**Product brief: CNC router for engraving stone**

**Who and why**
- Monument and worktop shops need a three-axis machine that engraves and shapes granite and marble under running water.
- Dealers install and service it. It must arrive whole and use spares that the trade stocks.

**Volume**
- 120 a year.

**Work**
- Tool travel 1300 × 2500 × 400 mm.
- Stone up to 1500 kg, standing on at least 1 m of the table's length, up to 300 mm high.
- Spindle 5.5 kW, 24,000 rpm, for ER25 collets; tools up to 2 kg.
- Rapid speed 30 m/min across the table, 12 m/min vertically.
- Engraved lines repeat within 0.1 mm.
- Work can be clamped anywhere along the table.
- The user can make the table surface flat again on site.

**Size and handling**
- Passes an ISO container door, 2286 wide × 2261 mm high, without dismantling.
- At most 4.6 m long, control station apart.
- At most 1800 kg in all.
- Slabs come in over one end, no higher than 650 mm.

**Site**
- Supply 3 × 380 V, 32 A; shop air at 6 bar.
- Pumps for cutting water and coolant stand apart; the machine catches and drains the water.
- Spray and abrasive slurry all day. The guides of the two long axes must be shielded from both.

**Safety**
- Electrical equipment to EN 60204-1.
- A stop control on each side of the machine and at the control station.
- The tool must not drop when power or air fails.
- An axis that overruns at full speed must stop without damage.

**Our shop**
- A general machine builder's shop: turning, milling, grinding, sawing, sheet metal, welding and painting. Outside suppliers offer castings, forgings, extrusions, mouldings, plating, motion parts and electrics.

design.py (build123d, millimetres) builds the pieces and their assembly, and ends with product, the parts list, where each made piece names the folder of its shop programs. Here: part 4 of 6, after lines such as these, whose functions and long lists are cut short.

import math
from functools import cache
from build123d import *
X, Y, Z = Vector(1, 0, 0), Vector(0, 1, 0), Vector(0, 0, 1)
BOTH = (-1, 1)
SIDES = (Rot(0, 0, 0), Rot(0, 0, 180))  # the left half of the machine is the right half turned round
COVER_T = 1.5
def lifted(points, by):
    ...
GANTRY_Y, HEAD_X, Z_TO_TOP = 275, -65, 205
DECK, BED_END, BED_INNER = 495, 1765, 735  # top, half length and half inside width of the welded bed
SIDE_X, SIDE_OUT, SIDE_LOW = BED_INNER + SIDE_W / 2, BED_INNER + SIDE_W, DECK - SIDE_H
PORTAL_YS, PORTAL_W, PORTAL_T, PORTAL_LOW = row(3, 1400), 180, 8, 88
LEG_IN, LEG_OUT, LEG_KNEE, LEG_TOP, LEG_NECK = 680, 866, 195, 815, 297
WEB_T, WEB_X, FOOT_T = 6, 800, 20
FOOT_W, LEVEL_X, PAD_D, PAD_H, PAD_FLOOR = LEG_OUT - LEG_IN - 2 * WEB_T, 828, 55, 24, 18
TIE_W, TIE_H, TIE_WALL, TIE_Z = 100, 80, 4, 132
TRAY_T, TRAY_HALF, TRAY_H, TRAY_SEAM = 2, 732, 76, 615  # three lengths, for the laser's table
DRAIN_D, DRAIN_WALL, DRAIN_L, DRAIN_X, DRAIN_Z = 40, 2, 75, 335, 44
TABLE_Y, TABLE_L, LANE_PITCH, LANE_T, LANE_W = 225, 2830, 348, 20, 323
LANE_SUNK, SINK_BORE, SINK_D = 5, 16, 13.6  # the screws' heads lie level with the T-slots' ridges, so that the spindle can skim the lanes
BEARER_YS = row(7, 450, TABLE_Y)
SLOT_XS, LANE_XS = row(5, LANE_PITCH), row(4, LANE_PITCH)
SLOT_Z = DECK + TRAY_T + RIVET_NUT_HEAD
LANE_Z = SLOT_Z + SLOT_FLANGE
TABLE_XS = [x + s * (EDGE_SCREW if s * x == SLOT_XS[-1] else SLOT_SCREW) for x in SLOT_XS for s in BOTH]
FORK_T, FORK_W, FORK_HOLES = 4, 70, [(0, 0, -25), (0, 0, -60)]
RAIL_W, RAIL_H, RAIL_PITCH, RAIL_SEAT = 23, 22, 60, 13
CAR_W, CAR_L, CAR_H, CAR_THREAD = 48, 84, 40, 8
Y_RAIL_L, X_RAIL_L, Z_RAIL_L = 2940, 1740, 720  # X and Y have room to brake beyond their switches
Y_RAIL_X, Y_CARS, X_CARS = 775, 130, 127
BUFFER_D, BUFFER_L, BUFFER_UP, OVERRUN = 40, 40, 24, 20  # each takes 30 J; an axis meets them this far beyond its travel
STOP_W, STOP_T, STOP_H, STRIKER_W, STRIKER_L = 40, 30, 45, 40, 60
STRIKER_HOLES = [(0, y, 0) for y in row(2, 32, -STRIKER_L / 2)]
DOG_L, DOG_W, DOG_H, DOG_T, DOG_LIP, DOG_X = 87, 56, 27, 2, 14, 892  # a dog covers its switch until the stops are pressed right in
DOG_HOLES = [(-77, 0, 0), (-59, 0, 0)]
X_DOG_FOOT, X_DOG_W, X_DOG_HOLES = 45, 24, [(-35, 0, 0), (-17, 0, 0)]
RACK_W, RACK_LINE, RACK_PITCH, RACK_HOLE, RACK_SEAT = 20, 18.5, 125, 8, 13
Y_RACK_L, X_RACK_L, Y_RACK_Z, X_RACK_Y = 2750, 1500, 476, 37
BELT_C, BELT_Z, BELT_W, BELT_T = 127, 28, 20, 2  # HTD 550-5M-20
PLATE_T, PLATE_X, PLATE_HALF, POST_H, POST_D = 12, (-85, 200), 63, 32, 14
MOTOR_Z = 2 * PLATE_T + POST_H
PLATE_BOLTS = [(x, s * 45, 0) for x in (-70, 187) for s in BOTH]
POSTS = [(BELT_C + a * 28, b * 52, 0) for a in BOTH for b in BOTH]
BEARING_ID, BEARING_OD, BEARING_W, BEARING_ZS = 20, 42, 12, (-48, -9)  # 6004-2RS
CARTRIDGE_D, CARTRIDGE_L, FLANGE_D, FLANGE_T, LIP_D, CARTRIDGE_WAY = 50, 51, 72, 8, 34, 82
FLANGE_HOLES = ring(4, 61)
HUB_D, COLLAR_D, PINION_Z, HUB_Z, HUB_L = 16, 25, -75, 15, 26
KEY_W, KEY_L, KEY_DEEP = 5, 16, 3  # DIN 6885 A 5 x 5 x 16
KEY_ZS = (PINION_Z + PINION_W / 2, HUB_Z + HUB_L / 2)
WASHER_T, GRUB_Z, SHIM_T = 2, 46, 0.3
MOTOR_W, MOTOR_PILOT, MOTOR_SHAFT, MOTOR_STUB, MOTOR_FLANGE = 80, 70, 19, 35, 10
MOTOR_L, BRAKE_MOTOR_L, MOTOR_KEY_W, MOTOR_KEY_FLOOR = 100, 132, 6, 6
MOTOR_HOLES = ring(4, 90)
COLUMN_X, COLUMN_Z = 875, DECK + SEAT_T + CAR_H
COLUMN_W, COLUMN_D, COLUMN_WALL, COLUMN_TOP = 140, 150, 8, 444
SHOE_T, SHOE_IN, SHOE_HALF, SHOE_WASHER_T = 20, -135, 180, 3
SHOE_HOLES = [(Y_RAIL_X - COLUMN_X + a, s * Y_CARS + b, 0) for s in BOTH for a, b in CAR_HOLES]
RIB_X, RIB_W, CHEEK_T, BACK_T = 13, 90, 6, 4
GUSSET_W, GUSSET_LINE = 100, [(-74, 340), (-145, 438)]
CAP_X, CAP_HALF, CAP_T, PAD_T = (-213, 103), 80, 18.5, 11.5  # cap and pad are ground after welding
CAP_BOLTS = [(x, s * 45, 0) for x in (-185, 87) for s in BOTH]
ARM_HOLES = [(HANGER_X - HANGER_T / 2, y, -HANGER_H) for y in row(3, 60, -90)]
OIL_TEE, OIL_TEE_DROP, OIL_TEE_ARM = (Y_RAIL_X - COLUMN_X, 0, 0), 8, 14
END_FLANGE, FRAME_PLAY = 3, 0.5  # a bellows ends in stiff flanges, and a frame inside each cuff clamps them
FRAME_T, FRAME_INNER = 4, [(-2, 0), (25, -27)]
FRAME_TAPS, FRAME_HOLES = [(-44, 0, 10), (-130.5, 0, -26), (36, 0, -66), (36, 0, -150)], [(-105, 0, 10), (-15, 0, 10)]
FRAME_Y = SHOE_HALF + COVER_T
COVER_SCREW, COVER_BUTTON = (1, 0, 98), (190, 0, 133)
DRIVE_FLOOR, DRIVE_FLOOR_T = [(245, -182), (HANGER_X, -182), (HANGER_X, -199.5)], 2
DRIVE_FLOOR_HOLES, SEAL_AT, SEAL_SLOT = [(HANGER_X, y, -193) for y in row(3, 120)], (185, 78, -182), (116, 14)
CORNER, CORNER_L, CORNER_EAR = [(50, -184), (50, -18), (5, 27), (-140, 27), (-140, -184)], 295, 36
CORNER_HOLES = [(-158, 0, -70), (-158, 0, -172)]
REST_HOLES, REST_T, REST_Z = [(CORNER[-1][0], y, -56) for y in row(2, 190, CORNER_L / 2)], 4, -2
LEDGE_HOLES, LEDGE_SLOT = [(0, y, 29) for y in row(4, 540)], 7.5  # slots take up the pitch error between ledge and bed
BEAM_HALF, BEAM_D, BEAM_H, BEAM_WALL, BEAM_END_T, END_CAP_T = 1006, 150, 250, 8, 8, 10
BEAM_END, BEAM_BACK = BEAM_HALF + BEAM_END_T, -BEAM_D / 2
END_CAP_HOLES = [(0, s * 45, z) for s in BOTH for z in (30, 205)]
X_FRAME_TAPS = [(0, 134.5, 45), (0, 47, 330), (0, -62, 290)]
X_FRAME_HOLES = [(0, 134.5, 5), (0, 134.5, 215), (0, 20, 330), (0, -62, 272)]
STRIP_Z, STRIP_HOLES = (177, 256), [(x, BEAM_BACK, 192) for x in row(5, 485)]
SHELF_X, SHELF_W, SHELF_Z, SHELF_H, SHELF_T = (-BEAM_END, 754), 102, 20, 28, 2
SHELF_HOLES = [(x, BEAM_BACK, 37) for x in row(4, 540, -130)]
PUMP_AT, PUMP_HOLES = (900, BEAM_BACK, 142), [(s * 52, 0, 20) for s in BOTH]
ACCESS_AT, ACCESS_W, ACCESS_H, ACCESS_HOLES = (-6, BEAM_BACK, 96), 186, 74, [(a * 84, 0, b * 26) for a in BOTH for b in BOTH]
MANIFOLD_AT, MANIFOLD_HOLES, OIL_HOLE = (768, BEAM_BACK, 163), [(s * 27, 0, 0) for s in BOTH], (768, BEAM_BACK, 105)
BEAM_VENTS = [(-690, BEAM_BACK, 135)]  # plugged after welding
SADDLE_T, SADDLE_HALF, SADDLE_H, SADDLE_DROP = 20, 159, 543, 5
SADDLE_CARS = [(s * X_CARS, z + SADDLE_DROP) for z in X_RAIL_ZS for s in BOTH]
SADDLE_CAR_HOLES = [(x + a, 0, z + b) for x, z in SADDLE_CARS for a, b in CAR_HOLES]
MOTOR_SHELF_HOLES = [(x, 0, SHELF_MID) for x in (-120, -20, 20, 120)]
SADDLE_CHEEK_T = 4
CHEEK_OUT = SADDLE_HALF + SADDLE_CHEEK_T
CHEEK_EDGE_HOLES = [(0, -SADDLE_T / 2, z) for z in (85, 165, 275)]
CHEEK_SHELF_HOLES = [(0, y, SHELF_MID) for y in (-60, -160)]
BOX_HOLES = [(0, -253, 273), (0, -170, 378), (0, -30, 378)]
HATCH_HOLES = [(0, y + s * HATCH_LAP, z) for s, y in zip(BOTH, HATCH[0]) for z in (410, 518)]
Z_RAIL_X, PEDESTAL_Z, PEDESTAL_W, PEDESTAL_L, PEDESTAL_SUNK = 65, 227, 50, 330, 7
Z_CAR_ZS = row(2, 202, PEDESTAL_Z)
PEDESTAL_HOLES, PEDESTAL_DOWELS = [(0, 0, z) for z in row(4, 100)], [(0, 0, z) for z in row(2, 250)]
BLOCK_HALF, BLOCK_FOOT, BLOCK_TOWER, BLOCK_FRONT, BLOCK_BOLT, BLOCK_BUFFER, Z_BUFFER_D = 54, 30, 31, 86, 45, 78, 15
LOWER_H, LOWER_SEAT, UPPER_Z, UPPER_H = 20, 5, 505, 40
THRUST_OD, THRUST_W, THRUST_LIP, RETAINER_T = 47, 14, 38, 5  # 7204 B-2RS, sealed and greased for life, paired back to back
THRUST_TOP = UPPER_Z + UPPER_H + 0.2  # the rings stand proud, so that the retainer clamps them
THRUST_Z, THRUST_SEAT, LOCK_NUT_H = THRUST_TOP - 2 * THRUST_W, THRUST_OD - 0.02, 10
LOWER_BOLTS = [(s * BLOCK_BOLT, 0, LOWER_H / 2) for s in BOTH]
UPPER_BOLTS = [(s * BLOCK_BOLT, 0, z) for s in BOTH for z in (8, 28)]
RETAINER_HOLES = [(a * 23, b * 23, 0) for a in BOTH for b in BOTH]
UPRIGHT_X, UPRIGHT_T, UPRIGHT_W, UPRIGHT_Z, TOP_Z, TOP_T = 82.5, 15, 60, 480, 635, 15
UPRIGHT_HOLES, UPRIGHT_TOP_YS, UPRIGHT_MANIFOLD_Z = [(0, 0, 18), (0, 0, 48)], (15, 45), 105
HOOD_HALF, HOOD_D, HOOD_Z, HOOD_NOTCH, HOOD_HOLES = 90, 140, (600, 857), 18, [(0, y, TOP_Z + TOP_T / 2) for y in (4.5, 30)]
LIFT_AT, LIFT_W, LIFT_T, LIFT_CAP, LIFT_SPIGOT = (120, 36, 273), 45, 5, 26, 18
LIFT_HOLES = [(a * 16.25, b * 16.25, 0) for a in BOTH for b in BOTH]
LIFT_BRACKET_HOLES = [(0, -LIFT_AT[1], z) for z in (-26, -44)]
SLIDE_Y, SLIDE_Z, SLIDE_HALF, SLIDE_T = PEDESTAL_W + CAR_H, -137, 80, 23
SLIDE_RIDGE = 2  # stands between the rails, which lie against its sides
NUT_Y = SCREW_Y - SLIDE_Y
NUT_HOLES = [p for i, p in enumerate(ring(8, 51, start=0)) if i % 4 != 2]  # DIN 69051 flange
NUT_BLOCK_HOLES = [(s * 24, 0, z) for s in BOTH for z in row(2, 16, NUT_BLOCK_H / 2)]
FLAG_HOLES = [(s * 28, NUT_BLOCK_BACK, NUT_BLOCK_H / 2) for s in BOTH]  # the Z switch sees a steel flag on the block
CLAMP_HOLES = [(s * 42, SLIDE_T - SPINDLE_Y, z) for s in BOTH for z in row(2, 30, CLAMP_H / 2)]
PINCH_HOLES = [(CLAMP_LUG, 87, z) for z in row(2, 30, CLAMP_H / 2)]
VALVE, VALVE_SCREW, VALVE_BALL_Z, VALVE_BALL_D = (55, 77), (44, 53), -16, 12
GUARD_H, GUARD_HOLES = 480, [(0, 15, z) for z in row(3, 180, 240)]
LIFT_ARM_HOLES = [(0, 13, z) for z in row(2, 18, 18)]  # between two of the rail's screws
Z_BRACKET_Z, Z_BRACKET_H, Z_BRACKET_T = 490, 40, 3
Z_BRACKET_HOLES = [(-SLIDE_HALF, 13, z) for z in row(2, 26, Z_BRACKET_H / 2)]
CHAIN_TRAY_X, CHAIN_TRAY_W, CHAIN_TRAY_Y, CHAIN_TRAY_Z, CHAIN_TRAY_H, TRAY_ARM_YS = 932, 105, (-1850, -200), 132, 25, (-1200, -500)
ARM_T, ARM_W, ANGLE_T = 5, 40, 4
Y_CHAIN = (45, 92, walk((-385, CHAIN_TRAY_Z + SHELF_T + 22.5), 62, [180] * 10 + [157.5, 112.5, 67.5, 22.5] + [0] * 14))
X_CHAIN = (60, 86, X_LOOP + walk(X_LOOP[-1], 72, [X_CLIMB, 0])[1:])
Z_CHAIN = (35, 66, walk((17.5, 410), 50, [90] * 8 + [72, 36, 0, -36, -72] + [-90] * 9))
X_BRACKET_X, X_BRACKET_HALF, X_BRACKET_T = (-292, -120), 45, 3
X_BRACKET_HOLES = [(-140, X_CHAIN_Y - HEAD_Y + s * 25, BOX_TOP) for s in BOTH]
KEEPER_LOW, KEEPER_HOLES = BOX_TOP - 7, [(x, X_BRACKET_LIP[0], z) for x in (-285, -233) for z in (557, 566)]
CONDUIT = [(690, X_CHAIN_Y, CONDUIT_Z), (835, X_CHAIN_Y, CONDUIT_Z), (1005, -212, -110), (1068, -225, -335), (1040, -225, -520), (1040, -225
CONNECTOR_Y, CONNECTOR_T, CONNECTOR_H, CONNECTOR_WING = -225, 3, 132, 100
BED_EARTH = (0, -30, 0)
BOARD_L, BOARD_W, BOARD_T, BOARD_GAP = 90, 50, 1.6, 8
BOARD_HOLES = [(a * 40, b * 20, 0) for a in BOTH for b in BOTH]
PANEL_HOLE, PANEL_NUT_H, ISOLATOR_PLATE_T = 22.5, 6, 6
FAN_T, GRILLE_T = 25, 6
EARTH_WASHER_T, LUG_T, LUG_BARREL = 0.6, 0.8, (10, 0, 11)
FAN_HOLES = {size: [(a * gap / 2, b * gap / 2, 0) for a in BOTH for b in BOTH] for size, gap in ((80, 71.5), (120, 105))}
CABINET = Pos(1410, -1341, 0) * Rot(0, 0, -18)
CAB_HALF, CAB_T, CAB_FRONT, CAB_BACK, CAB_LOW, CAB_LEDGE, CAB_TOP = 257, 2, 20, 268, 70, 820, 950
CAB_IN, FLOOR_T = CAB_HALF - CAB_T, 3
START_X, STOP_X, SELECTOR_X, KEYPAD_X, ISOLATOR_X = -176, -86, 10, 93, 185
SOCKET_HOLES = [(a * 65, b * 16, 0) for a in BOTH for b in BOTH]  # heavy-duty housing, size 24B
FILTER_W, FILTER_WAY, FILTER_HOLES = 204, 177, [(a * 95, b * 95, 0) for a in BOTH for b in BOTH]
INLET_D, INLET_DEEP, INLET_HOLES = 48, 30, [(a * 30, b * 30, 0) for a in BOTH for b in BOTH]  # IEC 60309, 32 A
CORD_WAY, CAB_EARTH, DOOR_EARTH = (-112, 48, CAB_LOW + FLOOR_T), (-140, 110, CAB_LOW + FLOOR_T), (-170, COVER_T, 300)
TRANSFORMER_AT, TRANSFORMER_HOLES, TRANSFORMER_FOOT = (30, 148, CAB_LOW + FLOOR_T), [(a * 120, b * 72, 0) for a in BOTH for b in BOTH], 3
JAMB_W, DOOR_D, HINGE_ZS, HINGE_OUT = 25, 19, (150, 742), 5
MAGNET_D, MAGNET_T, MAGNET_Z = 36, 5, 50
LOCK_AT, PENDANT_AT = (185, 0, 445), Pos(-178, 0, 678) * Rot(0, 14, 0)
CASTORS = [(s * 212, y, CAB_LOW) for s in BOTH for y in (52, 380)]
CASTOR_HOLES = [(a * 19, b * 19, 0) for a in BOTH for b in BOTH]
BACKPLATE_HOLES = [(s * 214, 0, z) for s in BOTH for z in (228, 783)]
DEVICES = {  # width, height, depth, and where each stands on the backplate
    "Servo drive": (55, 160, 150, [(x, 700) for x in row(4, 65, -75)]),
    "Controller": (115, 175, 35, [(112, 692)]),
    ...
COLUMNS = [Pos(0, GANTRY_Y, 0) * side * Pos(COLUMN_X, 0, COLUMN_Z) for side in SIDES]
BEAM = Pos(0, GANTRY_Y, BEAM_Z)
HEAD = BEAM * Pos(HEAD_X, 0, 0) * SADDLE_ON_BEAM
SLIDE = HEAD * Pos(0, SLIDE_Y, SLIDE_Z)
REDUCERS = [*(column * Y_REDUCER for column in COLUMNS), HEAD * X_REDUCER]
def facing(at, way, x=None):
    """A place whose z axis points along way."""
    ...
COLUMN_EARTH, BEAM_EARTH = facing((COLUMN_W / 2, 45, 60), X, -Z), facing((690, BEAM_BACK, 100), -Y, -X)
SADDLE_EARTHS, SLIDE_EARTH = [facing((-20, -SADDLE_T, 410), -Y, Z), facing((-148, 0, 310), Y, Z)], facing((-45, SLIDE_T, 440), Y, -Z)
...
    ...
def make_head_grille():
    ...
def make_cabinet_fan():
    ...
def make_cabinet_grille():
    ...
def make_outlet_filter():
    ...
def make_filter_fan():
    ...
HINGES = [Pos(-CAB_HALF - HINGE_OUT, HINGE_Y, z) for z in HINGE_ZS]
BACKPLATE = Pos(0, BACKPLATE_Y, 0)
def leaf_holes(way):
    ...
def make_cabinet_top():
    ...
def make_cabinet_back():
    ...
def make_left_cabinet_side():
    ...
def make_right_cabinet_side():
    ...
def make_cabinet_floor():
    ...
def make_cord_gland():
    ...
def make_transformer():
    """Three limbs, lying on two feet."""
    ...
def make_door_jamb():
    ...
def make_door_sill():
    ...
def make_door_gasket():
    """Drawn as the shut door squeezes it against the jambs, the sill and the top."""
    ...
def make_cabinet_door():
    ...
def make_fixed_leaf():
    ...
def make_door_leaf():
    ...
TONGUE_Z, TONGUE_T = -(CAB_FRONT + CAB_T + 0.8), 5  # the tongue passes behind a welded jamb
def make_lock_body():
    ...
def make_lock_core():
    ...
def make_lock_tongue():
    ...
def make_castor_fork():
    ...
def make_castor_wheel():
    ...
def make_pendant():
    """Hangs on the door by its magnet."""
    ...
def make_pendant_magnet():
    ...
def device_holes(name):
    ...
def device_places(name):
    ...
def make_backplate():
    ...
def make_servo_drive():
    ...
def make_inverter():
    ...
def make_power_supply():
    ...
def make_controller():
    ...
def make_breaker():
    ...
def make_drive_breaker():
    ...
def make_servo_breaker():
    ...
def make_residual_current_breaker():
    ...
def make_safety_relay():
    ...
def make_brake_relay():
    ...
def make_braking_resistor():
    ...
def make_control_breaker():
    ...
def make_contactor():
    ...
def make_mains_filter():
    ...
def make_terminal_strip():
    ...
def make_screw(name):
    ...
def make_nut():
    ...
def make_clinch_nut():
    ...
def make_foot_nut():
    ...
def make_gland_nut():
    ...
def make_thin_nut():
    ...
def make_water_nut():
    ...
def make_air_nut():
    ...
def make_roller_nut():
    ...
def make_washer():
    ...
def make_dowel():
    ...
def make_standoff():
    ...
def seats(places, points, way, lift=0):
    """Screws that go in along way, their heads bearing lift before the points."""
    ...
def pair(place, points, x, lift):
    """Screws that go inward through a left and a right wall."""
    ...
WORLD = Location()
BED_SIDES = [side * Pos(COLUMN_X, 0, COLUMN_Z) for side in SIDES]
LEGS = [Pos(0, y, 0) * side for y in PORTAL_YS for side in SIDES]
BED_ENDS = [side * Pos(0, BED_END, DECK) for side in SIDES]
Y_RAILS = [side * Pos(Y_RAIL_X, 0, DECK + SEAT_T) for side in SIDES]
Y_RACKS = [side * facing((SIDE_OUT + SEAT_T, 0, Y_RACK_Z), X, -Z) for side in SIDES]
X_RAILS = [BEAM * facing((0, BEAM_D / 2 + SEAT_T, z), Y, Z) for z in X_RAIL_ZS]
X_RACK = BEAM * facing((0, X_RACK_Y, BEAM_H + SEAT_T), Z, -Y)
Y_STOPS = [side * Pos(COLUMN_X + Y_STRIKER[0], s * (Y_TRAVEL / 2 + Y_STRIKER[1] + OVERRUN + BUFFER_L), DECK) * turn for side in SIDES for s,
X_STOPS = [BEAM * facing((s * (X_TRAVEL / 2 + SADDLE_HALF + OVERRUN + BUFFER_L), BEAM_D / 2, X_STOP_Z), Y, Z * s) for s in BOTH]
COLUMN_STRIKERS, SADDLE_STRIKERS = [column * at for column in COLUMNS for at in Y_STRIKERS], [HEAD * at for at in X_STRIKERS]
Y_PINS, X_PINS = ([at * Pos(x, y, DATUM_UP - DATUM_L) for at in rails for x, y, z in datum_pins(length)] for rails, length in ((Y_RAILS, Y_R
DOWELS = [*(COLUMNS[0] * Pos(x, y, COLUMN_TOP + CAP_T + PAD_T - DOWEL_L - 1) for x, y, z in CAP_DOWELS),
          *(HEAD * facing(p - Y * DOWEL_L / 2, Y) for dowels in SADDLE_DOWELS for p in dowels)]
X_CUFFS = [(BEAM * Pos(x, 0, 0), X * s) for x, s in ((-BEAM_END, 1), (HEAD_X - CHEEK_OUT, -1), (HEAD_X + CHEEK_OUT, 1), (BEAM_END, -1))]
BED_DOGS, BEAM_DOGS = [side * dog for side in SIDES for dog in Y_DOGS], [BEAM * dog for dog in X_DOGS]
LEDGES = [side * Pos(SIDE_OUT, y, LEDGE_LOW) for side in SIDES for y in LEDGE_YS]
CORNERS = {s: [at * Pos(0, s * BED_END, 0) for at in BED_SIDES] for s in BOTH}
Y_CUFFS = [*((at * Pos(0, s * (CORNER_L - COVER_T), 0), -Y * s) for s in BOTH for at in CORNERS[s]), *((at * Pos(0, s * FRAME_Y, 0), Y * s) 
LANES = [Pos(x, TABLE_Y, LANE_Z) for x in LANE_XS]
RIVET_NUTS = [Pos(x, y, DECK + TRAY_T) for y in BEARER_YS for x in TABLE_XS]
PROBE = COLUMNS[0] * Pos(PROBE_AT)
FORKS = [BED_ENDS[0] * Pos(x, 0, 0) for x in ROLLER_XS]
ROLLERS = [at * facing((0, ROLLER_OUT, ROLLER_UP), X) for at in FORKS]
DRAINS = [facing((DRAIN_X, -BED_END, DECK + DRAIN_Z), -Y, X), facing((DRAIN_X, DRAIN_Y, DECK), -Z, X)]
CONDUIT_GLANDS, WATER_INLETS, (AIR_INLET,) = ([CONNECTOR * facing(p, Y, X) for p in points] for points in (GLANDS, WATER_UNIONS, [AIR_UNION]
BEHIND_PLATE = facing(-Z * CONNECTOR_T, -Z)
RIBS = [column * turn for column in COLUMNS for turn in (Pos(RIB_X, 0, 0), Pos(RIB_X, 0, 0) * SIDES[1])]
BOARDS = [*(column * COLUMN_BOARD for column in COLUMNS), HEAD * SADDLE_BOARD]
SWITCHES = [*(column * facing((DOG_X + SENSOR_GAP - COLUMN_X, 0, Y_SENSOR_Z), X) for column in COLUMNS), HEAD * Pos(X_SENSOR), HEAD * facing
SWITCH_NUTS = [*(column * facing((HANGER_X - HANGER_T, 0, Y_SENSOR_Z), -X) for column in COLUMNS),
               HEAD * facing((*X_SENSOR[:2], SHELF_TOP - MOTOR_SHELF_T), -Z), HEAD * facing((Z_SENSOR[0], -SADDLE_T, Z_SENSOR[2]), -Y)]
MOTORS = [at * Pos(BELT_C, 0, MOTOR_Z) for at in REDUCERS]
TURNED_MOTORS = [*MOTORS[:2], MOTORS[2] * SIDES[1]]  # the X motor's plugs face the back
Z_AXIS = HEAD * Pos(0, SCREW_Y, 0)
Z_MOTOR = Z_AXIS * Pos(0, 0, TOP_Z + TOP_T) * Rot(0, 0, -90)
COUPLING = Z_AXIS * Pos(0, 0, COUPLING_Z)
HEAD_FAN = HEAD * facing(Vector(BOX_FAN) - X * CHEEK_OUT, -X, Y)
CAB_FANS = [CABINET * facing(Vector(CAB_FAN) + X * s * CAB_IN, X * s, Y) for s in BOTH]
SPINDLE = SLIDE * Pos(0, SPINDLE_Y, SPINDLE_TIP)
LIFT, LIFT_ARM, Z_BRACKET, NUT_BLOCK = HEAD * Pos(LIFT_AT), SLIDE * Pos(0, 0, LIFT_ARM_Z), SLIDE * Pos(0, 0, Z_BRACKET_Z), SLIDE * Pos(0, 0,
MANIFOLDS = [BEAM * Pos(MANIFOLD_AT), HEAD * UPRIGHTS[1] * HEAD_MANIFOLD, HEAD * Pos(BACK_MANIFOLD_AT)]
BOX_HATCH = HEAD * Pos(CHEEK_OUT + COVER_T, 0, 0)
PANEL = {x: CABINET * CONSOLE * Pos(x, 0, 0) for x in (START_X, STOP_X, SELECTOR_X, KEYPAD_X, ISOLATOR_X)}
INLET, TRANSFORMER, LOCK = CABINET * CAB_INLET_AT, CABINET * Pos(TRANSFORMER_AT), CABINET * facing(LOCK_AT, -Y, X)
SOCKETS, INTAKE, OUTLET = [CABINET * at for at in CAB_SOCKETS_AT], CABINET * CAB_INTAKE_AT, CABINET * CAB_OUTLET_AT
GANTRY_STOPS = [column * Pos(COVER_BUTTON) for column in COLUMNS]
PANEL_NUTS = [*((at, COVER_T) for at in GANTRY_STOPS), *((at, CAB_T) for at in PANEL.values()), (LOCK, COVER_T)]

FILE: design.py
EARTHS = [CONNECTOR * Pos(BED_EARTH) * Pos(0, 0, CONNECTOR_T), CABINET * Pos(CAB_EARTH),
          COLUMNS[0] * COLUMN_EARTH, BEAM * BEAM_EARTH, *(HEAD * at for at in SADDLE_EARTHS), SLIDE * SLIDE_EARTH, CABINET * facing(DOOR_EARTH, Y, Z)]
LUGS = [at * Pos(0, 0, EARTH_WASHER_T) for at in EARTHS]
WASHED = [at for reducer in REDUCERS for at in seats(reducer, PLATE_BOLTS, -Z, PLATE_T)]

# What each set of screws holds: the screw, the body that it rides on, and its places.
# Screws without a locking patch go in with medium thread locker on the guides, racks, drives and moving links.
# Earth screws get no liquid; their current runs through lug and toothed washer to bare metal.
FIXINGS = {
    "levelling": ("Set screw M20x130", "bed", [leg * Pos(LEVEL_X, 0, PAD_FLOOR + 130) for leg in LEGS]),
    "lanes": ("Sunk screw M6x45", "bed", seats(LANES, lane_holes(LANE_T - LANE_SUNK), -Z)),
    "outer profiles": ("Button screw M6x30", "bed", seats(WORLD, [(x, y, LANE_Z) for x in (TABLE_XS[0], TABLE_XS[-1]) for y in BEARER_YS], -Z)),
    "forks": ("Button screw M8x12", "bed", seats(FORKS, FORK_HOLES, -Y, FORK_T)),
    "rollers": ("Hex bolt M10x85", "bed", [at * Pos(0, 0, FORK_W / 2) for at in ROLLERS]),
    "Y rails": ("Cap screw M6x20", "bed", seats(Y_RAILS, rail_holes(Y_RAIL_L), -Z, RAIL_SEAT)),
    "Y racks": ("Cap screw M6x20", "bed", seats(Y_RACKS, rack_holes(Y_RACK_L), -Z, RACK_SEAT)),
    "Y dogs": ("Button screw M5x10", "bed", seats(BED_DOGS, DOG_HOLES, -Z, DOG_T)),
    "ledges": ("Button screw M5x10", "bed", seats(LEDGES, LEDGE_HOLES, -X, SHELF_T)),
    "corner boxes": ("Button screw M5x10", "bed", [at for s in BOTH for at in seats(CORNERS[s], CORNER_HOLES, Y * -s, COVER_T)]),
    "rests": ("Button screw M4x6", "bed", [at for s in BOTH for at in seats(CORNERS[s], [(x, s * y, z) for x, y, z in REST_HOLES], X)]),
    "corner frames": ("Button screw M4x8", "bed", [at for s in BOTH for at in seats(CORNERS[s], FRAME_TAPS, Y * -s, CORNER_L)]),
    "chain tray": ("Button screw M5x12", "bed", seats([CHAIN_TRAY * Pos(0, y, 0) for y in TRAY_ARM_YS], TRAY_ARM_HOLES, -Z, SHELF_T)),
    "connector plate": ("Button screw M5x12", "bed", seats(CONNECTOR, CONNECTOR_HOLES, -Z, CONNECTOR_T)),
    "bed earth": ("Button screw M5x16", "bed", seats(CONNECTOR, [BED_EARTH], Z, SHELF_T)),
    "Y chain, fixed": ("Button screw M5x10", "bed", seats(WORLD, Y_FIXED, -Z, 2)),
    "shoes": ("Cap screw M6x30", "gantry", seats(COLUMNS, SHOE_HOLES, -Z, SHOE_T + SHOE_WASHER_T)),
    "drive floors": ("Button screw M5x12", "gantry", seats(COLUMNS, DRIVE_FLOOR_HOLES, -X, DRIVE_FLOOR_T)),
    "beam": ("Cap screw M12x35", "gantry", seats(COLUMNS, lifted(CAP_BOLTS, Z * COLUMN_TOP), Z)),
    "X rails": ("Cap screw M6x20", "gantry", seats(X_RAILS, rail_holes(X_RAIL_L), -Z, RAIL_SEAT)),
    "X rack": ("Cap screw M6x20", "gantry", seats(X_RACK, rack_holes(X_RACK_L), -Z, RACK_SEAT)),
    "column 1 strikers": ("Cap screw M8x35", "gantry", seats(COLUMN_STRIKERS[:2], STRIKER_HOLES, -Z, SHOE_T)),
    "column 2 strikers": ("Cap screw M8x35", "gantry", seats(COLUMN_STRIKERS[2:], STRIKER_HOLES, -Z, SHOE_T)),
    "X dogs": ("Button screw M5x10", "gantry", seats(BEAM_DOGS, X_DOG_HOLES, -Z, DOG_T)),
    "end caps": ("Button screw M6x20", "gantry", pair(BEAM, END_CAP_HOLES, BEAM_END, END_CAP_T)),
    "cap frames": ("Button screw M4x16", "gantry", pair(BEAM, X_FRAME_TAPS, BEAM_END, END_CAP_T)),
    "strip": ("Button screw M5x10", "gantry", seats(BEAM, STRIP_HOLES, Y, COVER_T)),
    "vents": ("Button screw M5x10", "gantry", seats(BEAM, BEAM_VENTS, Y)),
    "access plate": ("Button screw M5x10", "gantry", seats(BEAM * Pos(ACCESS_AT), ACCESS_HOLES, Y, COVER_T)),
    "shelf": ("Button screw M5x10", "gantry", seats(BEAM, SHELF_HOLES, Y, SHELF_T)),
    "oil pump": ("Button screw M6x12", "gantry", seats(BEAM * Pos(PUMP_AT), PUMP_HOLES, Y, 3)),
    "beam manifold": ("Cap screw M5x25", "gantry", seats(MANIFOLDS[0], MANIFOLD_HOLES, Y, 16)),
    "drive covers": ("Button screw M4x6", "gantry", [at for s in BOTH for at in seats(COLUMNS, [COVER_SCREW], Y * -s, FRAME_Y)]),
    "gantry frames": ("Button screw M5x16", "gantry", [at for s in BOTH for at in seats(COLUMNS, FRAME_HOLES, Y * -s, FRAME_Y + END_FLANGE + FRAME_T)]),
    "chain arm": ("Cap screw M6x16", "gantry", seats(COLUMNS[0], ARM_HOLES, Z, ARM_T)),
    "Y chain, moving": ("Button screw M5x8", "gantry", seats(WORLD, Y_MOVING, Z, 2)),
    "X chain, fixed": ("Button screw M5x10", "gantry", seats(WORLD, X_FIXED, -Z, 2)),
    "conduit, high": ("Button screw M5x12", "gantry", seats(BEAM, CONDUIT_HIGH, -Z, 4)),
    "conduit, low": ("Button screw M5x10", "gantry", seats(BEAM, CONDUIT_LOW, Y, 4)),
    "saddle": ("Cap screw M6x20", "saddle", seats(HEAD, SADDLE_CAR_HOLES, -Y, -7)),
    "motor shelf": ("Cap screw M6x25", "saddle", seats(HEAD, MOTOR_SHELF_HOLES, -Y, -7)),
    "X strikers": ("Cap screw M8x25", "saddle", seats(SADDLE_STRIKERS, STRIKER_HOLES, -Z, SADDLE_T - 9)),
    "cheeks": ("Button screw M5x16", "saddle", pair(HEAD, CHEEK_EDGE_HOLES + CHEEK_SHELF_HOLES, CHEEK_OUT, 0)),
    "cheek frames": ("Button screw M4x10", "saddle", pair(BEAM * Pos(HEAD_X, 0, 0), X_FRAME_HOLES, CHEEK_OUT, END_FLANGE + FRAME_T)),
    "motor box": ("Button screw M4x6", "saddle", pair(HEAD, BOX_HOLES, CHEEK_OUT, COVER_T)),
    "head fan": ("Button screw M4x16", "saddle", seats(HEAD_FAN, FAN_HOLES[120], -Z, COVER_T + GRILLE_T)),
    "hatch": ("Button screw M4x6", "saddle", seats(BOX_HATCH, HATCH_HOLES, -X, COVER_T)),
    "X bracket": ("Button screw M5x10", "saddle", seats(HEAD, X_BRACKET_HOLES, Z, COVER_T)),
    "chain keeper": ("Button screw M3x6", "saddle", seats(HEAD, KEEPER_HOLES, Y, COVER_T)),
    "X chain, moving": ("Button screw M5x10", "saddle", seats(WORLD, X_MOVING, Z, 2)),
    "Z carriages": ("Cap screw M6x50", "saddle", seats([HEAD * at for at in PEDESTALS], PEDESTAL_CAR_HOLES, Y, -PEDESTAL_SUNK)),
    "right pedestal": ("Cap screw M8x35", "saddle", seats(HEAD * PEDESTALS[0], PEDESTAL_HOLES, Y, SADDLE_T)),
    "left pedestal": ("Cap screw M8x35", "saddle", seats(HEAD * PEDESTALS[1], PEDESTAL_HOLES, Y, SADDLE_T)),
    "bearing blocks": ("Cap screw M8x35", "saddle", seats(HEAD, LOWER_BOLTS + lifted(UPPER_BOLTS, Z * UPPER_Z), Y, SADDLE_T)),
    "retainer": ("Cap screw M5x16", "saddle", seats(Z_AXIS, RETAINER_HOLES, -Z, THRUST_TOP + RETAINER_T)),
    "uprights": ("Cap screw M6x35", "saddle", seats([HEAD * at for at in UPRIGHTS], UPRIGHT_HOLES, Y, SADDLE_T)),
    "top plate": ("Cap screw M6x30", "saddle", seats(HEAD * Pos(0, 0, TOP_Z), TOP_BOLTS, -Z)),
    "Z motor": ("Cap screw M6x20", "saddle", seats(Z_MOTOR, MOTOR_HOLES, -Z, MOTOR_FLANGE)),
    "head manifold": ("Cap screw M5x25", "saddle", seats(MANIFOLDS[1], MANIFOLD_HOLES, Y, 16)),
    "back manifold": ("Cap screw M5x25", "saddle", seats(MANIFOLDS[2], MANIFOLD_HOLES, Y, 16)),
    "hood": ("Button screw M5x12", "saddle", pair(HEAD, HOOD_HOLES, HOOD_HALF, COVER_T)),
    "cylinder bracket": ("Cap screw M6x16", "saddle", seats(LIFT, LIFT_BRACKET_HOLES, -Y, LIFT_T)),
    "cylinder": ("Cap screw M6x16", "saddle", seats(LIFT, LIFT_HOLES, Z, LIFT_T)),
    "Z chain, fixed": ("Button screw M5x12", "saddle", seats(WORLD, Z_FIXED, -Y, 2)),
    "coupling": ("Cap screw M5x20", "ball screw", seats(COUPLING, COUPLING_SCREWS, Y, -6)),
    "Z rails": ("Cap screw M6x25", "slide", seats([SLIDE * at for at in Z_RAILS], rail_holes(Z_RAIL_L), -Z, RAIL_SEAT)),
    "clamps": ("Cap screw M8x30", "slide", seats([SLIDE * at for at in CLAMPS], CLAMP_HOLES, Y, SLIDE_T + SLIDE_RIDGE - 9)),
    "pinch": ("Cap screw M8x35", "slide", seats([SLIDE * at for at in CLAMPS], PINCH_HOLES, -X, -2)),
    "ball nut": ("Cap screw M6x20", "slide", seats(NUT_BLOCK * Pos(0, NUT_Y, 0), NUT_HOLES, Z, 10)),
    "nut block": ("Cap screw M8x30", "slide", seats(NUT_BLOCK, NUT_BLOCK_HOLES, -Y, SLIDE_T - 9)),
    "Z flag": ("Button screw M4x10", "slide", seats(NUT_BLOCK, FLAG_HOLES, Y, DOG_T)),
    "nozzles": ("Button screw M5x12", "slide", seats(SLIDE * CLAMPS[0], [(s * VALVE_SCREW[0], VALVE_SCREW[1], 0) for s in BOTH], Z, 3)),
    "guard": ("Button screw M5x12", "slide", pair(SLIDE, GUARD_HOLES, SLIDE_HALF, COVER_T)),
    "lift arm": ("Cap screw M8x60", "slide", seats(LIFT_ARM, LIFT_ARM_HOLES, -X, ROD_AT[0] + 5)),
    "Z bracket": ("Button screw M5x12", "slide", seats(Z_BRACKET, Z_BRACKET_HOLES, X, Z_BRACKET_T)),
    "Z chain, moving": ("Button screw M5x10", "slide", seats(WORLD, Z_MOVING, -Y, 2)),
    "castors": ("Button screw M5x10", "bed", seats([CABINET * Pos(p) for p in CASTORS], CASTOR_HOLES, Z, 2)),
    "cabinet earth": ("Button screw M5x12", "bed", seats(CABINET, [CAB_EARTH], Z, FLOOR_T)),
    "transformer": ("Button screw M5x12", "bed", seats(TRANSFORMER, TRANSFORMER_HOLES, Z, FLOOR_T)),
    "inlet": ("Button screw M4x10", "bed", seats(INLET, INLET_HOLES, -Z, 4)),
    "cabinet fans": ("Button screw M4x16", "bed", seats(CAB_FANS, FAN_HOLES[80], -Z, CAB_T + GRILLE_T)),
    "sockets": ("Button screw M4x10", "bed", seats(SOCKETS, SOCKET_HOLES, -Z, 4)),
    "filter fan": ("Button screw M4x10", "bed", seats(INTAKE, FILTER_HOLES, -Z, 4)),
    "outlet filter": ("Button screw M4x10", "bed", seats(OUTLET, FILTER_HOLES, -Z, 4)),
    "backplate": ("Button screw M4x8", "bed", seats(CABINET * BACKPLATE, BACKPLATE_HOLES, Y)),
    "devices": ("Button screw M4x6", "bed", [at for name in DEVICES for at in seats([CABINET * p for p in device_places(name)], device_holes(name), Y, 2)]),
    "fixed leaves": ("Button screw M4x10", "bed", seats([CABINET * at for at in HINGES], leaf_holes(1), X, HINGE_OUT)),
    "door leaves": ("Button screw M4x6", "door", seats([CABINET * at for at in HINGES], leaf_holes(-1), -X, COVER_T)),
    "door earth": ("Button screw M5x10", "door", seats(CABINET, [DOOR_EARTH], Y, COVER_T)),
    "tongue": ("Button screw M5x8", "latch", seats(LOCK, [(0, 0, TONGUE_Z)], Z, TONGUE_T)),
}
DRIVES, CARRIERS = ("right Y", "left Y", "X"), ("gantry", "gantry", "saddle")
for drive, body, at, board in zip(DRIVES, CARRIERS, REDUCERS, BOARDS):
    FIXINGS |= {
        f"{drive} cartridge": ("Cap screw M5x16", body, seats(at, FLANGE_HOLES, Z, FLANGE_T)),
        f"{drive} shaft": ("Button screw M6x12", f"{drive} pinion", seats(at, [(0, 0, PINION_Z)], Z, WASHER_T) + seats(at, [(0, 0, HUB_Z + HUB_L)], -Z, WASHER_T)),
        f"{drive} keyway": ("Set screw M6x10", f"{drive} rotor", [at * facing((BELT_C + MOTOR_KEY_FLOOR + 10, 0, GRUB_Z), X)]),
        f"{drive} pulley": ("Set screw M6x6", f"{drive} rotor", [at * facing((BELT_C, MOTOR_SHAFT / 2 + 6, GRUB_Z), Y)]),
        f"{drive} motor": ("Cap screw M6x20", body, seats(at * Pos(BELT_C, 0, MOTOR_Z), MOTOR_HOLES, -Z, MOTOR_FLANGE)),
        f"{drive} posts": ("Cap screw M6x55", body, seats(at, POSTS, -Z, MOTOR_Z)),
        f"{drive} reducer": ("Cap screw M8x25", body, seats(at, PLATE_BOLTS, -Z, PLATE_T + 1.6)),
        f"{drive} board": ("Button screw M3x16", body, seats(board, BOARD_HOLES, -Z, BOARD_GAP + BOARD_T)),
    }
EARTH_SCREWS = {"column earth": "gantry", "beam earth": "gantry", "saddle earth": "saddle", "head earth": "saddle", "slide earth": "slide"}
FIXINGS |= {key: ("Button screw M5x10", body, [lug * Pos(0, 0, LUG_T)]) for (key, body), lug in zip(EARTH_SCREWS.items(), LUGS[2:])}
GRIPS = {  # in thin sheet the screws have nuts, this far under their heads
    "Y chain, fixed": 2 + SHELF_T, "X chain, fixed": 2 + SHELF_T, "connector plate": CONNECTOR_T + SHELF_T, "conduit, high": 4 + SHELF_T, "castors": 2 + FLOOR_T,
    "chain tray": SHELF_T + ANGLE_T, "X bracket": COVER_T + X_BRACKET_T, "X chain, moving": 2 + X_BRACKET_T, "Z chain, moving": 2 + Z_BRACKET_T, "transformer": FLOOR_T + TRANSFORMER_FOOT,
    "bed earth": SHELF_T + CONNECTOR_T + EARTH_WASHER_T + LUG_T, "cabinet earth": FLOOR_T + EARTH_WASHER_T + LUG_T, "door earth": COVER_T + EARTH_WASHER_T + LUG_T,
}
NUTS = [(key, at * facing(-Z * grip, -Z)) for key, grip in GRIPS.items() for at in FIXINGS[key][2]]
CLINCHED = {  # or nuts that are pressed into the sheet
    **dict.fromkeys(("sockets", "inlet", "outlet filter"), (4 + CAB_T, "Cabinet back-1")), "filter fan": (4 + CAB_T, "Right cabinet side-1"),
    "hatch": (2 * COVER_T, "Right box side-1"), "fixed leaves": (HINGE_OUT + CAB_T, "Left cabinet side-1"), "devices": (2 + CAB_T, "Backplate-1"),
}
CLINCH_NUTS = [(key, at * facing(-Z * grip, -Z)) for key, (grip, sheet) in CLINCHED.items() for at in FIXINGS[key][2]]
SCREW_NAMES = sorted({screw for screw, body, places in FIXINGS.values()})


def screws(name):
    return [at * make_screw(name) for screw, body, places in FIXINGS.values() if screw == name for at in places]


def copies(shape, places):
    return [at * shape for at in places]


if __name__ == "__main__":
    assembly = Compound(children=[
        *copies(make_side_beam(), [side * SIDE_BEAM for side in SIDES]),  # Side beam
        BED_ENDS[0] * make_far_end_beam(),  # Far end beam-1
        BED_ENDS[1] * make_near_end_beam(),  # Near end beam-1
        *copies(make_portal_plate(), [Pos(0, y + s * (PORTAL_W - PORTAL_T) / 2, 0) for y in PORTAL_YS for s in BOTH]),  # Portal plate
        *copies(make_portal_strip(), [Pos(0, y, z) for y in PORTAL_YS for z in (PORTAL_LOW, SIDE_LOW - WEB_T)]),  # Portal strip
        *copies(make_leg_web(), [leg * Pos(WEB_X, 0, PORTAL_LOW) for leg in LEGS]),  # Leg web
        *copies(make_foot_skirt(), [leg * Pos(x, 0, 0) for leg in LEGS for x in (LEG_IN + WEB_T / 2, LEG_OUT - WEB_T / 2)]),  # Foot skirt
        *copies(make_foot_plate(), [leg * Pos((LEG_IN + LEG_OUT) / 2, 0, PORTAL_LOW) for leg in LEGS]),  # Foot plate
        *copies(make_levelling_pad(), [leg * Pos(LEVEL_X, 0, 0) for leg in LEGS]),  # Levelling pad
        *copies(make_foot_nut(), [leg * Pos(LEVEL_X, 0, PORTAL_LOW) for leg in LEGS]),  # Foot nut
        *copies(make_tie(), [Pos(s * (WEB_X - TIE_W / 2), (a + b) / 2, TIE_Z) for a, b in zip(PORTAL_YS, PORTAL_YS[1:]) for s in BOTH]),  # Tie
        *copies(make_bearer(), [Pos(0, y, DECK) for y in BEARER_YS]),  # Bearer
        *copies(make_y_rail_seat(), Y_RAILS),  # Y rail seat
        *copies(make_y_rack_seat(), Y_RACKS),  # Y rack seat
        *copies(make_tray_arm(), [CHAIN_TRAY * Pos(0, y + ARM_W / 2, 0) * Rot(180, 0, 0) for y in TRAY_ARM_YS]),  # Tray arm
        Location((0, -(BED_END + TRAY_SEAM) / 2, DECK)) * make_near_tray(),  # Near tray-1
        Location((0, 0, DECK)) * make_middle_tray(),  # Middle tray-1
        Location((0, (BED_END + TRAY_SEAM) / 2, DECK)) * make_far_tray(),  # Far tray-1
        Location((0, BED_END - TRAY_T, DECK + TRAY_T)) * make_loading_apron(),  # Loading apron-1
        *copies(make_drain_spigot(), DRAINS),  # Drain spigot
        *copies(make_hose_clip(), [at * Pos(0, 0, DRAIN_L - 18) for at in DRAINS]),  # Hose clip
        *copies(make_rivet_nut(), RIVET_NUTS),  # Rivet nut
        *copies(make_slot_profile(), [Pos(x, TABLE_Y, SLOT_Z) for x in SLOT_XS[1:-1]]),  # Slot profile
        *copies(make_edge_profile(), [Pos(0, TABLE_Y, SLOT_Z) * side * Pos(SLOT_XS[-1], 0, 0) for side in SIDES]),  # Edge profile
        *copies(make_table_lane(), LANES[1:-1]),  # Table lane
        LANES[0] * make_left_lane(),  # Left lane-1
        LANES[-1] * make_right_lane(),  # Right lane-1
        PROBE * make_tool_sensor(),  # Tool sensor-1
        PROBE * make_sensor_magnet(),  # Sensor magnet-1
        *copies(make_roller_fork(), FORKS),  # Roller fork
        *copies(make_loading_roller(), ROLLERS),  # Loading roller
        *copies(make_roller_axle(), ROLLERS),  # Roller axle
        *copies(make_roller_nut(), [at * facing((0, 0, -FORK_W / 2), -Z) for at in ROLLERS]),  # Roller nut
        *copies(make_y_rail(), Y_RAILS),  # Y rail
        *copies(make_y_rack(), Y_RACKS),  # Y rack
        *copies(make_datum_pin(), Y_PINS + X_PINS),  # Datum pin
        *copies(make_y_stop_block(), Y_STOPS),  # Y stop block
        *copies(make_shock_absorber(), [at * facing((0, 0, BUFFER_UP), -Y) for at in Y_STOPS]),  # Shock absorber
        *copies(make_absorber_nut(), [at * facing((0, STOP_T, BUFFER_UP), Y) for at in Y_STOPS]),  # Absorber nut
        *copies(make_stop_block(), X_STOPS),  # Stop block
        *copies(make_end_buffer(), [at * facing((0, 0, BUFFER_UP), -Y) for at in X_STOPS]),  # End buffer

        *copies(make_striker(), COLUMN_STRIKERS + SADDLE_STRIKERS),  # Striker
        HEAD * facing((0, BLOCK_BUFFER, UPPER_Z), -Z) * make_buffer(),  # Buffer-1
        HEAD * Pos(0, BLOCK_BUFFER, LOWER_H) * make_long_buffer(),  # Long buffer-1
        *copies(make_switch_dog(), BED_DOGS),  # Switch dog
        *copies(make_x_dog(), BEAM_DOGS),  # X dog
        NUT_BLOCK * make_z_flag(),  # Z flag-1
        *copies(make_bellows_ledge(), LEDGES),  # Bellows ledge
        *copies(make_corner_box_a(), CORNERS[1]),  # Corner box A
        *copies(make_corner_box_b(), CORNERS[-1]),  # Corner box B
        *copies(make_corner_plate(), [at * Pos(0, s * (CORNER_L - COVER_T / 2), 0) for s in BOTH for at in CORNERS[s]]),  # Corner plate
        *copies(make_bellows_rest(), [at * Pos(0, (s - 1) * CORNER_L / 2, 0) for s in BOTH for at in CORNERS[s]]),  # Bellows rest
        *copies(make_bellows_flange(), [at * Pos(way * END_FLANGE / 2) for at, way in Y_CUFFS]),  # Bellows flange
        *copies(make_bellows_frame(), [at * Pos(way * (END_FLANGE + FRAME_T / 2)) for at, way in Y_CUFFS]),  # Bellows frame
        *copies(make_near_bellows(), [BED_SIDES[0] * Pos(0, -FRAME_END, 0), COLUMNS[1] * Pos(0, FRAME_Y, 0)]),  # Near bellows
        *copies(make_far_bellows(), [COLUMNS[0] * Pos(0, FRAME_Y, 0), BED_SIDES[1] * Pos(0, -FRAME_END, 0)]),  # Far bellows
        CHAIN_TRAY * make_chain_tray(),  # Chain tray-1
        CONNECTOR * make_connector_plate(),  # Connector plate-1
        *copies(make_conduit_gland(), CONDUIT_GLANDS),  # Conduit gland
        *copies(make_conduit_nut(), [at * BEHIND_PLATE for at in CONDUIT_GLANDS]),  # Conduit nut
        *copies(make_bulkhead_fitting(), WATER_INLETS),  # Bulkhead fitting
        *copies(make_water_nut(), [at * BEHIND_PLATE for at in WATER_INLETS]),  # Water nut
        AIR_INLET * make_air_fitting(),  # Air fitting-1
        AIR_INLET * BEHIND_PLATE * make_air_nut(),  # Air nut-1
        Y_CHAIN_PLANE * Pos(Y_CHAIN[2][0]) * make_y_chain(),  # Y chain-1
        *copies(make_carriage(), [at * Pos(Y_RAIL_X - COLUMN_X, s * Y_CARS, -CAR_H) for at in COLUMNS for s in BOTH]),  # Carriage
        *copies(make_column_shoe(), COLUMNS),  # Column shoe
        *copies(make_shoe_washer(), seats(COLUMNS, SHOE_HOLES, -Z, SHOE_T)),  # Shoe washer
        *copies(make_oil_tee(), [at * Pos(OIL_TEE) for at in COLUMNS]),  # Oil tee
        *copies(make_column_tube(), COLUMNS),  # Column tube
        *copies(make_rib_cheek(), [at * Pos(s * (RIB_W - CHEEK_T) / 2, 0, 0) for at in RIBS for s in BOTH]),  # Rib cheek
        *copies(make_rib_back(), RIBS),  # Rib back
        *copies(make_gusset_cheek(), [at * Pos(0, s * (GUSSET_W - CHEEK_T) / 2, 0) for at in COLUMNS for s in BOTH]),  # Gusset cheek
        *copies(make_gusset_back(), [at * GUSSET_BACK for at in COLUMNS]),  # Gusset back
        *copies(make_column_cap(), [at * Pos(0, 0, COLUMN_TOP) for at in COLUMNS]),  # Column cap
        *copies(make_hanger(), COLUMNS),  # Hanger
        *copies(make_dowel(), DOWELS),  # Dowel
        *copies(make_cover_seal(), COLUMNS),  # Cover seal
        *copies(make_drive_cover(), COLUMNS),  # Drive cover
        *copies(make_drive_cover_end(), [at * Pos(0, s * (SHOE_HALF + COVER_T / 2), 0) for at in COLUMNS for s in BOTH]),  # Drive cover end
        *copies(make_drive_floor(), COLUMNS),  # Drive floor
        *copies(make_cable_seal(), [at * Pos(SEAL_AT) for at in COLUMNS]),  # Cable seal
        COLUMNS[0] * make_chain_arm(),  # Chain arm-1
        BEAM * make_conduit(),  # Conduit-1
        *copies(make_conduit_fitting(), [BEAM * facing(CONDUIT[0], X, -Y), BEAM * Pos(CONDUIT[-1])]),  # Conduit fitting
        BEAM * make_beam_tube(),  # Beam tube-1
        *copies(make_beam_pad(), [at * Pos(0, 0, COLUMN_TOP + CAP_T) for at in COLUMNS]),  # Beam pad
        *copies(make_beam_end(), [BEAM * Pos(s * (BEAM_HALF + BEAM_END_T / 2), 0, 0) for s in BOTH]),  # Beam end
        *copies(make_x_rail_seat(), X_RAILS),  # X rail seat
        X_RACK * make_x_rack_seat(),  # X rack seat-1
        *copies(make_x_rail(), X_RAILS),  # X rail
        X_RACK * make_x_rack(),  # X rack-1
        *copies(make_end_cap(), [BEAM * Pos(s * (BEAM_END + END_CAP_T / 2), 0, 0) for s in BOTH]),  # End cap
        BEAM * make_beam_strip(),  # Beam strip-1
        BEAM * Pos(ACCESS_AT) * make_access_plate(),  # Access plate-1
        BEAM * make_chain_shelf(),  # Chain shelf-1
        BEAM * Pos(PUMP_AT) * make_oil_pump(),  # Oil pump-1
        BEAM * Pos(PUMP_AT) * make_oil_tank(),  # Oil tank-1
        *copies(make_oil_manifold(), MANIFOLDS),  # Oil manifold
        BEAM * Pos(-BEAM_END, 0, 0) * make_left_bellows(),  # Left bellows-1
        BEAM * Pos(HEAD_X + CHEEK_OUT, 0, 0) * make_right_bellows(),  # Right bellows-1
        *copies(make_x_bellows_flange(), [at * Pos(way * END_FLANGE / 2) for at, way in X_CUFFS]),  # X bellows flange
        *copies(make_x_bellows_frame(), [at * Pos(way * (END_FLANGE + FRAME_T / 2)) for at, way in X_CUFFS]),  # X bellows frame
        X_CHAIN_PLANE * Pos(X_CHAIN[2][0]) * make_x_chain(),  # X chain-1
        *copies(make_reducer_plate(), REDUCERS),  # Reducer plate
        *copies(make_bearing_cartridge(), REDUCERS),  # Bearing cartridge
        *copies(make_pinion_shaft(), REDUCERS),  # Pinion shaft
        *copies(make_bearing_inner(), [*(at * Pos(0, 0, z) for at in REDUCERS for z in BEARING_ZS), Z_AXIS * Pos(0, 0, LOWER_SEAT)]),  # Bearing inner
        *copies(make_bearing_outer(), [*(at * Pos(0, 0, z) for at in REDUCERS for z in BEARING_ZS), Z_AXIS * Pos(0, 0, LOWER_SEAT)]),  # Bearing outer
        *copies(make_bearing_shim(), [at * Pos(0, 0, BEARING_ZS[1] + BEARING_W) for at in REDUCERS]),  # Bearing shim
        *copies(make_key(), [at * Pos(HUB_D / 2 - KEY_DEEP, 0, z) for at in REDUCERS for z in KEY_ZS]),  # Key
        *copies(make_pinion(), [at * Pos(0, 0, PINION_Z) for at in REDUCERS]),  # Pinion
        *copies(make_large_pulley(), [at * Pos(0, 0, BELT_Z) for at in REDUCERS]),  # Large pulley
        *copies(make_end_washer(), [at * Pos(0, 0, z) for at in REDUCERS for z in (PINION_Z - WASHER_T, HUB_Z + HUB_L)]),  # End washer
        *copies(make_small_pulley(), [at * Pos(BELT_C, 0, BELT_Z) for at in REDUCERS]),  # Small pulley
        *copies(make_belt(), [at * Pos(0, 0, BELT_Z) for at in REDUCERS]),  # Belt
        *copies(make_motor_post(), [at * Pos(x, y, PLATE_T) for at in REDUCERS for x, y, z in POSTS]),  # Motor post
        *copies(make_motor_plate(), MOTORS),  # Motor plate
        *copies(make_servo_motor(), TURNED_MOTORS),  # Servo motor
        *copies(make_servo_shaft(), MOTORS),  # Servo shaft
        *copies(make_washer(), WASHED),  # Washer
        *copies(make_carriage(), [HEAD * facing((x, -SADDLE_T - CAR_H, z), Y, Z) for x, z in SADDLE_CARS]),  # Carriage
        HEAD * make_saddle(),  # Saddle-1
        HEAD * make_motor_shelf(),  # Motor shelf-1
        *copies(make_saddle_cheek(), [HEAD * Pos(s * (SADDLE_HALF + SADDLE_CHEEK_T / 2), 0, 0) for s in BOTH]),  # Saddle cheek
        HEAD * make_motor_box(),  # Motor box-1
        HEAD * Pos(-CHEEK_OUT - COVER_T, 0, 0) * make_left_box_side(),  # Left box side-1
        HEAD * Pos(CHEEK_OUT, 0, 0) * make_right_box_side(),  # Right box side-1
        HEAD * Pos(-CHEEK_OUT - COVER_T, 0, 0) * make_box_trim(),  # Box trim-1
        BOX_HATCH * make_box_hatch(),  # Box hatch-1
        HEAD_FAN * make_head_fan(),  # Head fan-1
        HEAD_FAN * Pos(0, 0, COVER_T) * make_head_grille(),  # Head grille-1
        HEAD * make_x_chain_bracket(),  # X chain bracket-1
        HEAD * make_chain_keeper(),  # Chain keeper-1
        *copies(make_pedestal(), [HEAD * at for at in PEDESTALS]),  # Pedestal
        *copies(make_carriage(), [HEAD * facing((s * Z_RAIL_X, SLIDE_Y, z), -Y, X) for s in BOTH for z in Z_CAR_ZS]),  # Carriage
        HEAD * make_lower_block(),  # Lower block-1
        HEAD * Pos(0, 0, UPPER_Z) * make_upper_block(),  # Upper block-1
        Z_AXIS * Pos(0, 0, THRUST_TOP) * make_bearing_retainer(),  # Bearing retainer-1
        *copies(make_thrust_bearing_inner(), [Z_AXIS * Pos(0, 0, THRUST_Z + i * THRUST_W) for i in range(2)]),  # Thrust bearing inner
        *copies(make_thrust_bearing_outer(), [Z_AXIS * Pos(0, 0, THRUST_Z + i * THRUST_W) for i in range(2)]),  # Thrust bearing outer
        Z_AXIS * Pos(0, 0, THRUST_TOP) * make_lock_nut(),  # Lock nut-1
        Z_AXIS * make_ball_screw(),  # Ball screw-1
        COUPLING * make_coupling(),  # Coupling-1
        *copies(make_upright(), [HEAD * at for at in UPRIGHTS]),  # Upright
        HEAD * Pos(0, 0, TOP_Z) * make_top_plate(),  # Top plate-1
        Z_MOTOR * make_brake_servo_motor(),  # Brake servo motor-1
        Z_MOTOR * make_brake_servo_shaft(),  # Brake servo shaft-1
        HEAD * make_hood(),  # Hood-1
        LIFT * make_cylinder_bracket(),  # Cylinder bracket-1
        LIFT * make_balance_cylinder(),  # Balance cylinder-1
        Z_CHAIN_PLANE * Pos(Z_CHAIN[2][0]) * make_z_chain(),  # Z chain-1
        SLIDE * make_slide(),  # Slide-1
        *copies(make_z_rail(), [SLIDE * at for at in Z_RAILS]),  # Z rail
        NUT_BLOCK * make_nut_block(),  # Nut block-1
        NUT_BLOCK * Pos(0, NUT_Y, 0) * make_ball_nut(),  # Ball nut-1
        *copies(make_spindle_clamp(), [SLIDE * at for at in CLAMPS]),  # Spindle clamp
        SPINDLE * make_spindle(),  # Spindle-1
        SPINDLE * make_spindle_shaft(),  # Spindle shaft-1
        SPINDLE * make_collet(),  # Collet-1
        SPINDLE * make_collet_nut(),  # Collet nut-1
        SLIDE * CLAMPS[0] * make_left_valve(),  # Left valve-1
        SLIDE * CLAMPS[0] * make_right_valve(),  # Right valve-1
        SLIDE * CLAMPS[0] * make_left_nozzle(),  # Left nozzle-1
        SLIDE * CLAMPS[0] * make_right_nozzle(),  # Right nozzle-1
        SLIDE * make_spindle_guard(),  # Spindle guard-1
        SLIDE * Pos(-SLIDE_HALF - COVER_T, 0, 0) * make_guard_trim(),  # Guard trim-1
        LIFT_ARM * make_lift_arm(),  # Lift arm-1
        LIFT_ARM * Pos(ROD_AT) * make_cylinder_rod(),  # Cylinder rod-1
        Z_BRACKET * make_z_chain_bracket(),  # Z chain bracket-1
        *copies(make_home_switch(), SWITCHES),  # Home switch
        *copies(make_thin_nut(), SWITCH_NUTS),  # Thin nut
        *copies(make_junction_board(), [at * Pos(0, 0, BOARD_GAP) for at in BOARDS]),  # Junction board
        *copies(make_board_spacer(), [at * Pos(p) for at in BOARDS for p in BOARD_HOLES]),  # Board spacer
        *copies(make_stop_button(), [*GANTRY_STOPS, PANEL[STOP_X] * Pos(0, 0, 1)]),  # Stop button
        PANEL[START_X] * Pos(0, 0, 1) * make_start_button(),  # Start button-1
        *copies(make_legend_ring(), [PANEL[START_X], PANEL[STOP_X]]),  # Legend ring
        PANEL[SELECTOR_X] * make_selector(),  # Selector-1
        PANEL[KEYPAD_X] * make_keypad(),  # Keypad-1
        PANEL[ISOLATOR_X] * make_isolator_plate(),  # Isolator plate-1
        PANEL[ISOLATOR_X] * Pos(0, 0, ISOLATOR_PLATE_T) * make_isolator(),  # Isolator-1
        INLET * make_mains_inlet(),  # Mains inlet-1
        SOCKETS[0] * make_harness_socket(),  # Harness socket-1
        SOCKETS[1] * make_signal_socket(),  # Signal socket-1
        INTAKE * make_filter_fan(),  # Filter fan-1
        OUTLET * make_outlet_filter(),  # Outlet filter-1
        *copies(make_panel_nut(), [at * Pos(0, 0, -wall - PANEL_NUT_H) for at, wall in PANEL_NUTS]),  # Panel nut
        CABINET * make_cabinet_back(),  # Cabinet back-1
        CABINET * make_cabinet_top(),  # Cabinet top-1
        CABINET * Pos(-CAB_HALF, 0, 0) * make_left_cabinet_side(),  # Left cabinet side-1
        CABINET * Pos(CAB_IN, 0, 0) * make_right_cabinet_side(),  # Right cabinet side-1
        CABINET * Pos(0, 0, CAB_LOW) * make_cabinet_floor(),  # Cabinet floor-1
        CABINET * Pos(CORD_WAY) * make_cord_gland(),  # Cord gland-1
        CABINET * facing(Vector(CORD_WAY) - Z * FLOOR_T, -Z) * make_gland_nut(),  # Gland nut-1
        TRANSFORMER * make_transformer(),  # Transformer-1
        *copies(make_door_jamb(), [CABINET * Pos(x, CAB_FRONT, CAB_LOW + FLOOR_T) for x in (JAMB_W - CAB_IN, CAB_IN)]),  # Door jamb
        CABINET * Pos(0, CAB_FRONT, CAB_LOW + FLOOR_T) * make_door_sill(),  # Door sill-1
        *copies(make_standoff(), [CABINET * facing((x, CAB_BACK, z), -Y) for x, y, z in BACKPLATE_HOLES]),  # Standoff
        *copies(make_castor_fork(), [CABINET * Pos(p) for p in CASTORS]),  # Castor fork
        *copies(make_castor_wheel(), [CABINET * facing((x, y + 11, 25), X) for x, y, z in CASTORS]),  # Castor wheel
        *copies(make_cabinet_fan(), CAB_FANS),  # Cabinet fan
        *copies(make_cabinet_grille(), [at * Pos(0, 0, CAB_T) for at in CAB_FANS]),  # Cabinet grille
        CABINET * BACKPLATE * make_backplate(),  # Backplate-1
        *copies(make_servo_drive(), [CABINET * at for at in device_places("Servo drive")]),  # Servo drive
        CABINET * device_places("Inverter")[0] * make_inverter(),  # Inverter-1
        CABINET * device_places("Power supply")[0] * make_power_supply(),  # Power supply-1
        CABINET * device_places("Controller")[0] * make_controller(),  # Controller-1
        CABINET * device_places("Breaker")[0] * make_breaker(),  # Breaker-1
        CABINET * device_places("Drive breaker")[0] * make_drive_breaker(),  # Drive breaker-1
        CABINET * device_places("Control breaker")[0] * make_control_breaker(),  # Control breaker-1
        CABINET * device_places("Servo breaker")[0] * make_servo_breaker(),  # Servo breaker-1
        CABINET * device_places("Residual current breaker")[0] * make_residual_current_breaker(),  # Residual current breaker-1
        *copies(make_contactor(), [CABINET * at for at in device_places("Contactor")]),  # Contactor
        CABINET * device_places("Safety relay")[0] * make_safety_relay(),  # Safety relay-1
        CABINET * device_places("Brake relay")[0] * make_brake_relay(),  # Brake relay-1
        CABINET * device_places("Braking resistor")[0] * make_braking_resistor(),  # Braking resistor-1
        CABINET * device_places("Mains filter")[0] * make_mains_filter(),  # Mains filter-1
        CABINET * device_places("Terminal strip")[0] * make_terminal_strip(),  # Terminal strip-1
        CABINET * make_cabinet_door(),  # Cabinet door-1
        CABINET * make_door_gasket(),  # Door gasket-1
        *copies(make_fixed_leaf(), [CABINET * at for at in HINGES]),  # Fixed leaf
        *copies(make_door_leaf(), [CABINET * at for at in HINGES]),  # Door leaf
        LOCK * make_lock_body(),  # Lock body-1
        LOCK * make_lock_core(),  # Lock core-1
        LOCK * Pos(0, 0, TONGUE_Z) * make_lock_tongue(),  # Lock tongue-1
        CABINET * PENDANT_AT * make_pendant(),  # Pendant-1
        CABINET * PENDANT_AT * Pos(0, 0, MAGNET_Z) * make_pendant_magnet(),  # Pendant magnet-1
        *copies(make_earth_washer(), EARTHS),  # Earth washer
        *copies(make_earth_lug(), LUGS),  # Earth lug
        *copies(make_nut(), [at for key, at in NUTS]),  # Nut
        *copies(make_clinch_nut(), [at for key, at in CLINCH_NUTS]),  # Clinch nut
        *screws("Button screw M3x6"),  # Button screw M3x6
        *screws("Button screw M3x16"),  # Button screw M3x16
        *screws("Button screw M4x6"),  # Button screw M4x6
        *screws("Button screw M4x8"),  # Button screw M4x8
        *screws("Button screw M4x10"),  # Button screw M4x10
        *screws("Button screw M4x16"),  # Button screw M4x16
        *screws("Button screw M5x8"),  # Button screw M5x8
        *screws("Button screw M5x10"),  # Button screw M5x10
        *screws("Button screw M5x12"),  # Button screw M5x12
        *screws("Button screw M5x16"),  # Button screw M5x16
        *screws("Button screw M6x12"),  # Button screw M6x12
        *screws("Button screw M6x20"),  # Button screw M6x20
        *screws("Button screw M6x30"),  # Button screw M6x30
        *screws("Button screw M8x12"),  # Button screw M8x12
        *screws("Cap screw M5x16"),  # Cap screw M5x16
        *screws("Cap screw M5x20"),  # Cap screw M5x20
        *screws("Cap screw M5x25"),  # Cap screw M5x25
        *screws("Cap screw M6x16"),  # Cap screw M6x16
        *screws("Cap screw M6x20"),  # Cap screw M6x20
        *screws("Cap screw M6x25"),  # Cap screw M6x25
        *screws("Cap screw M6x30"),  # Cap screw M6x30
        *screws("Cap screw M6x35"),  # Cap screw M6x35
        *screws("Cap screw M6x50"),  # Cap screw M6x50
        *screws("Cap screw M6x55"),  # Cap screw M6x55
        *screws("Cap screw M8x25"),  # Cap screw M8x25
        *screws("Cap screw M8x30"),  # Cap screw M8x30
        *screws("Cap screw M8x35"),  # Cap screw M8x35
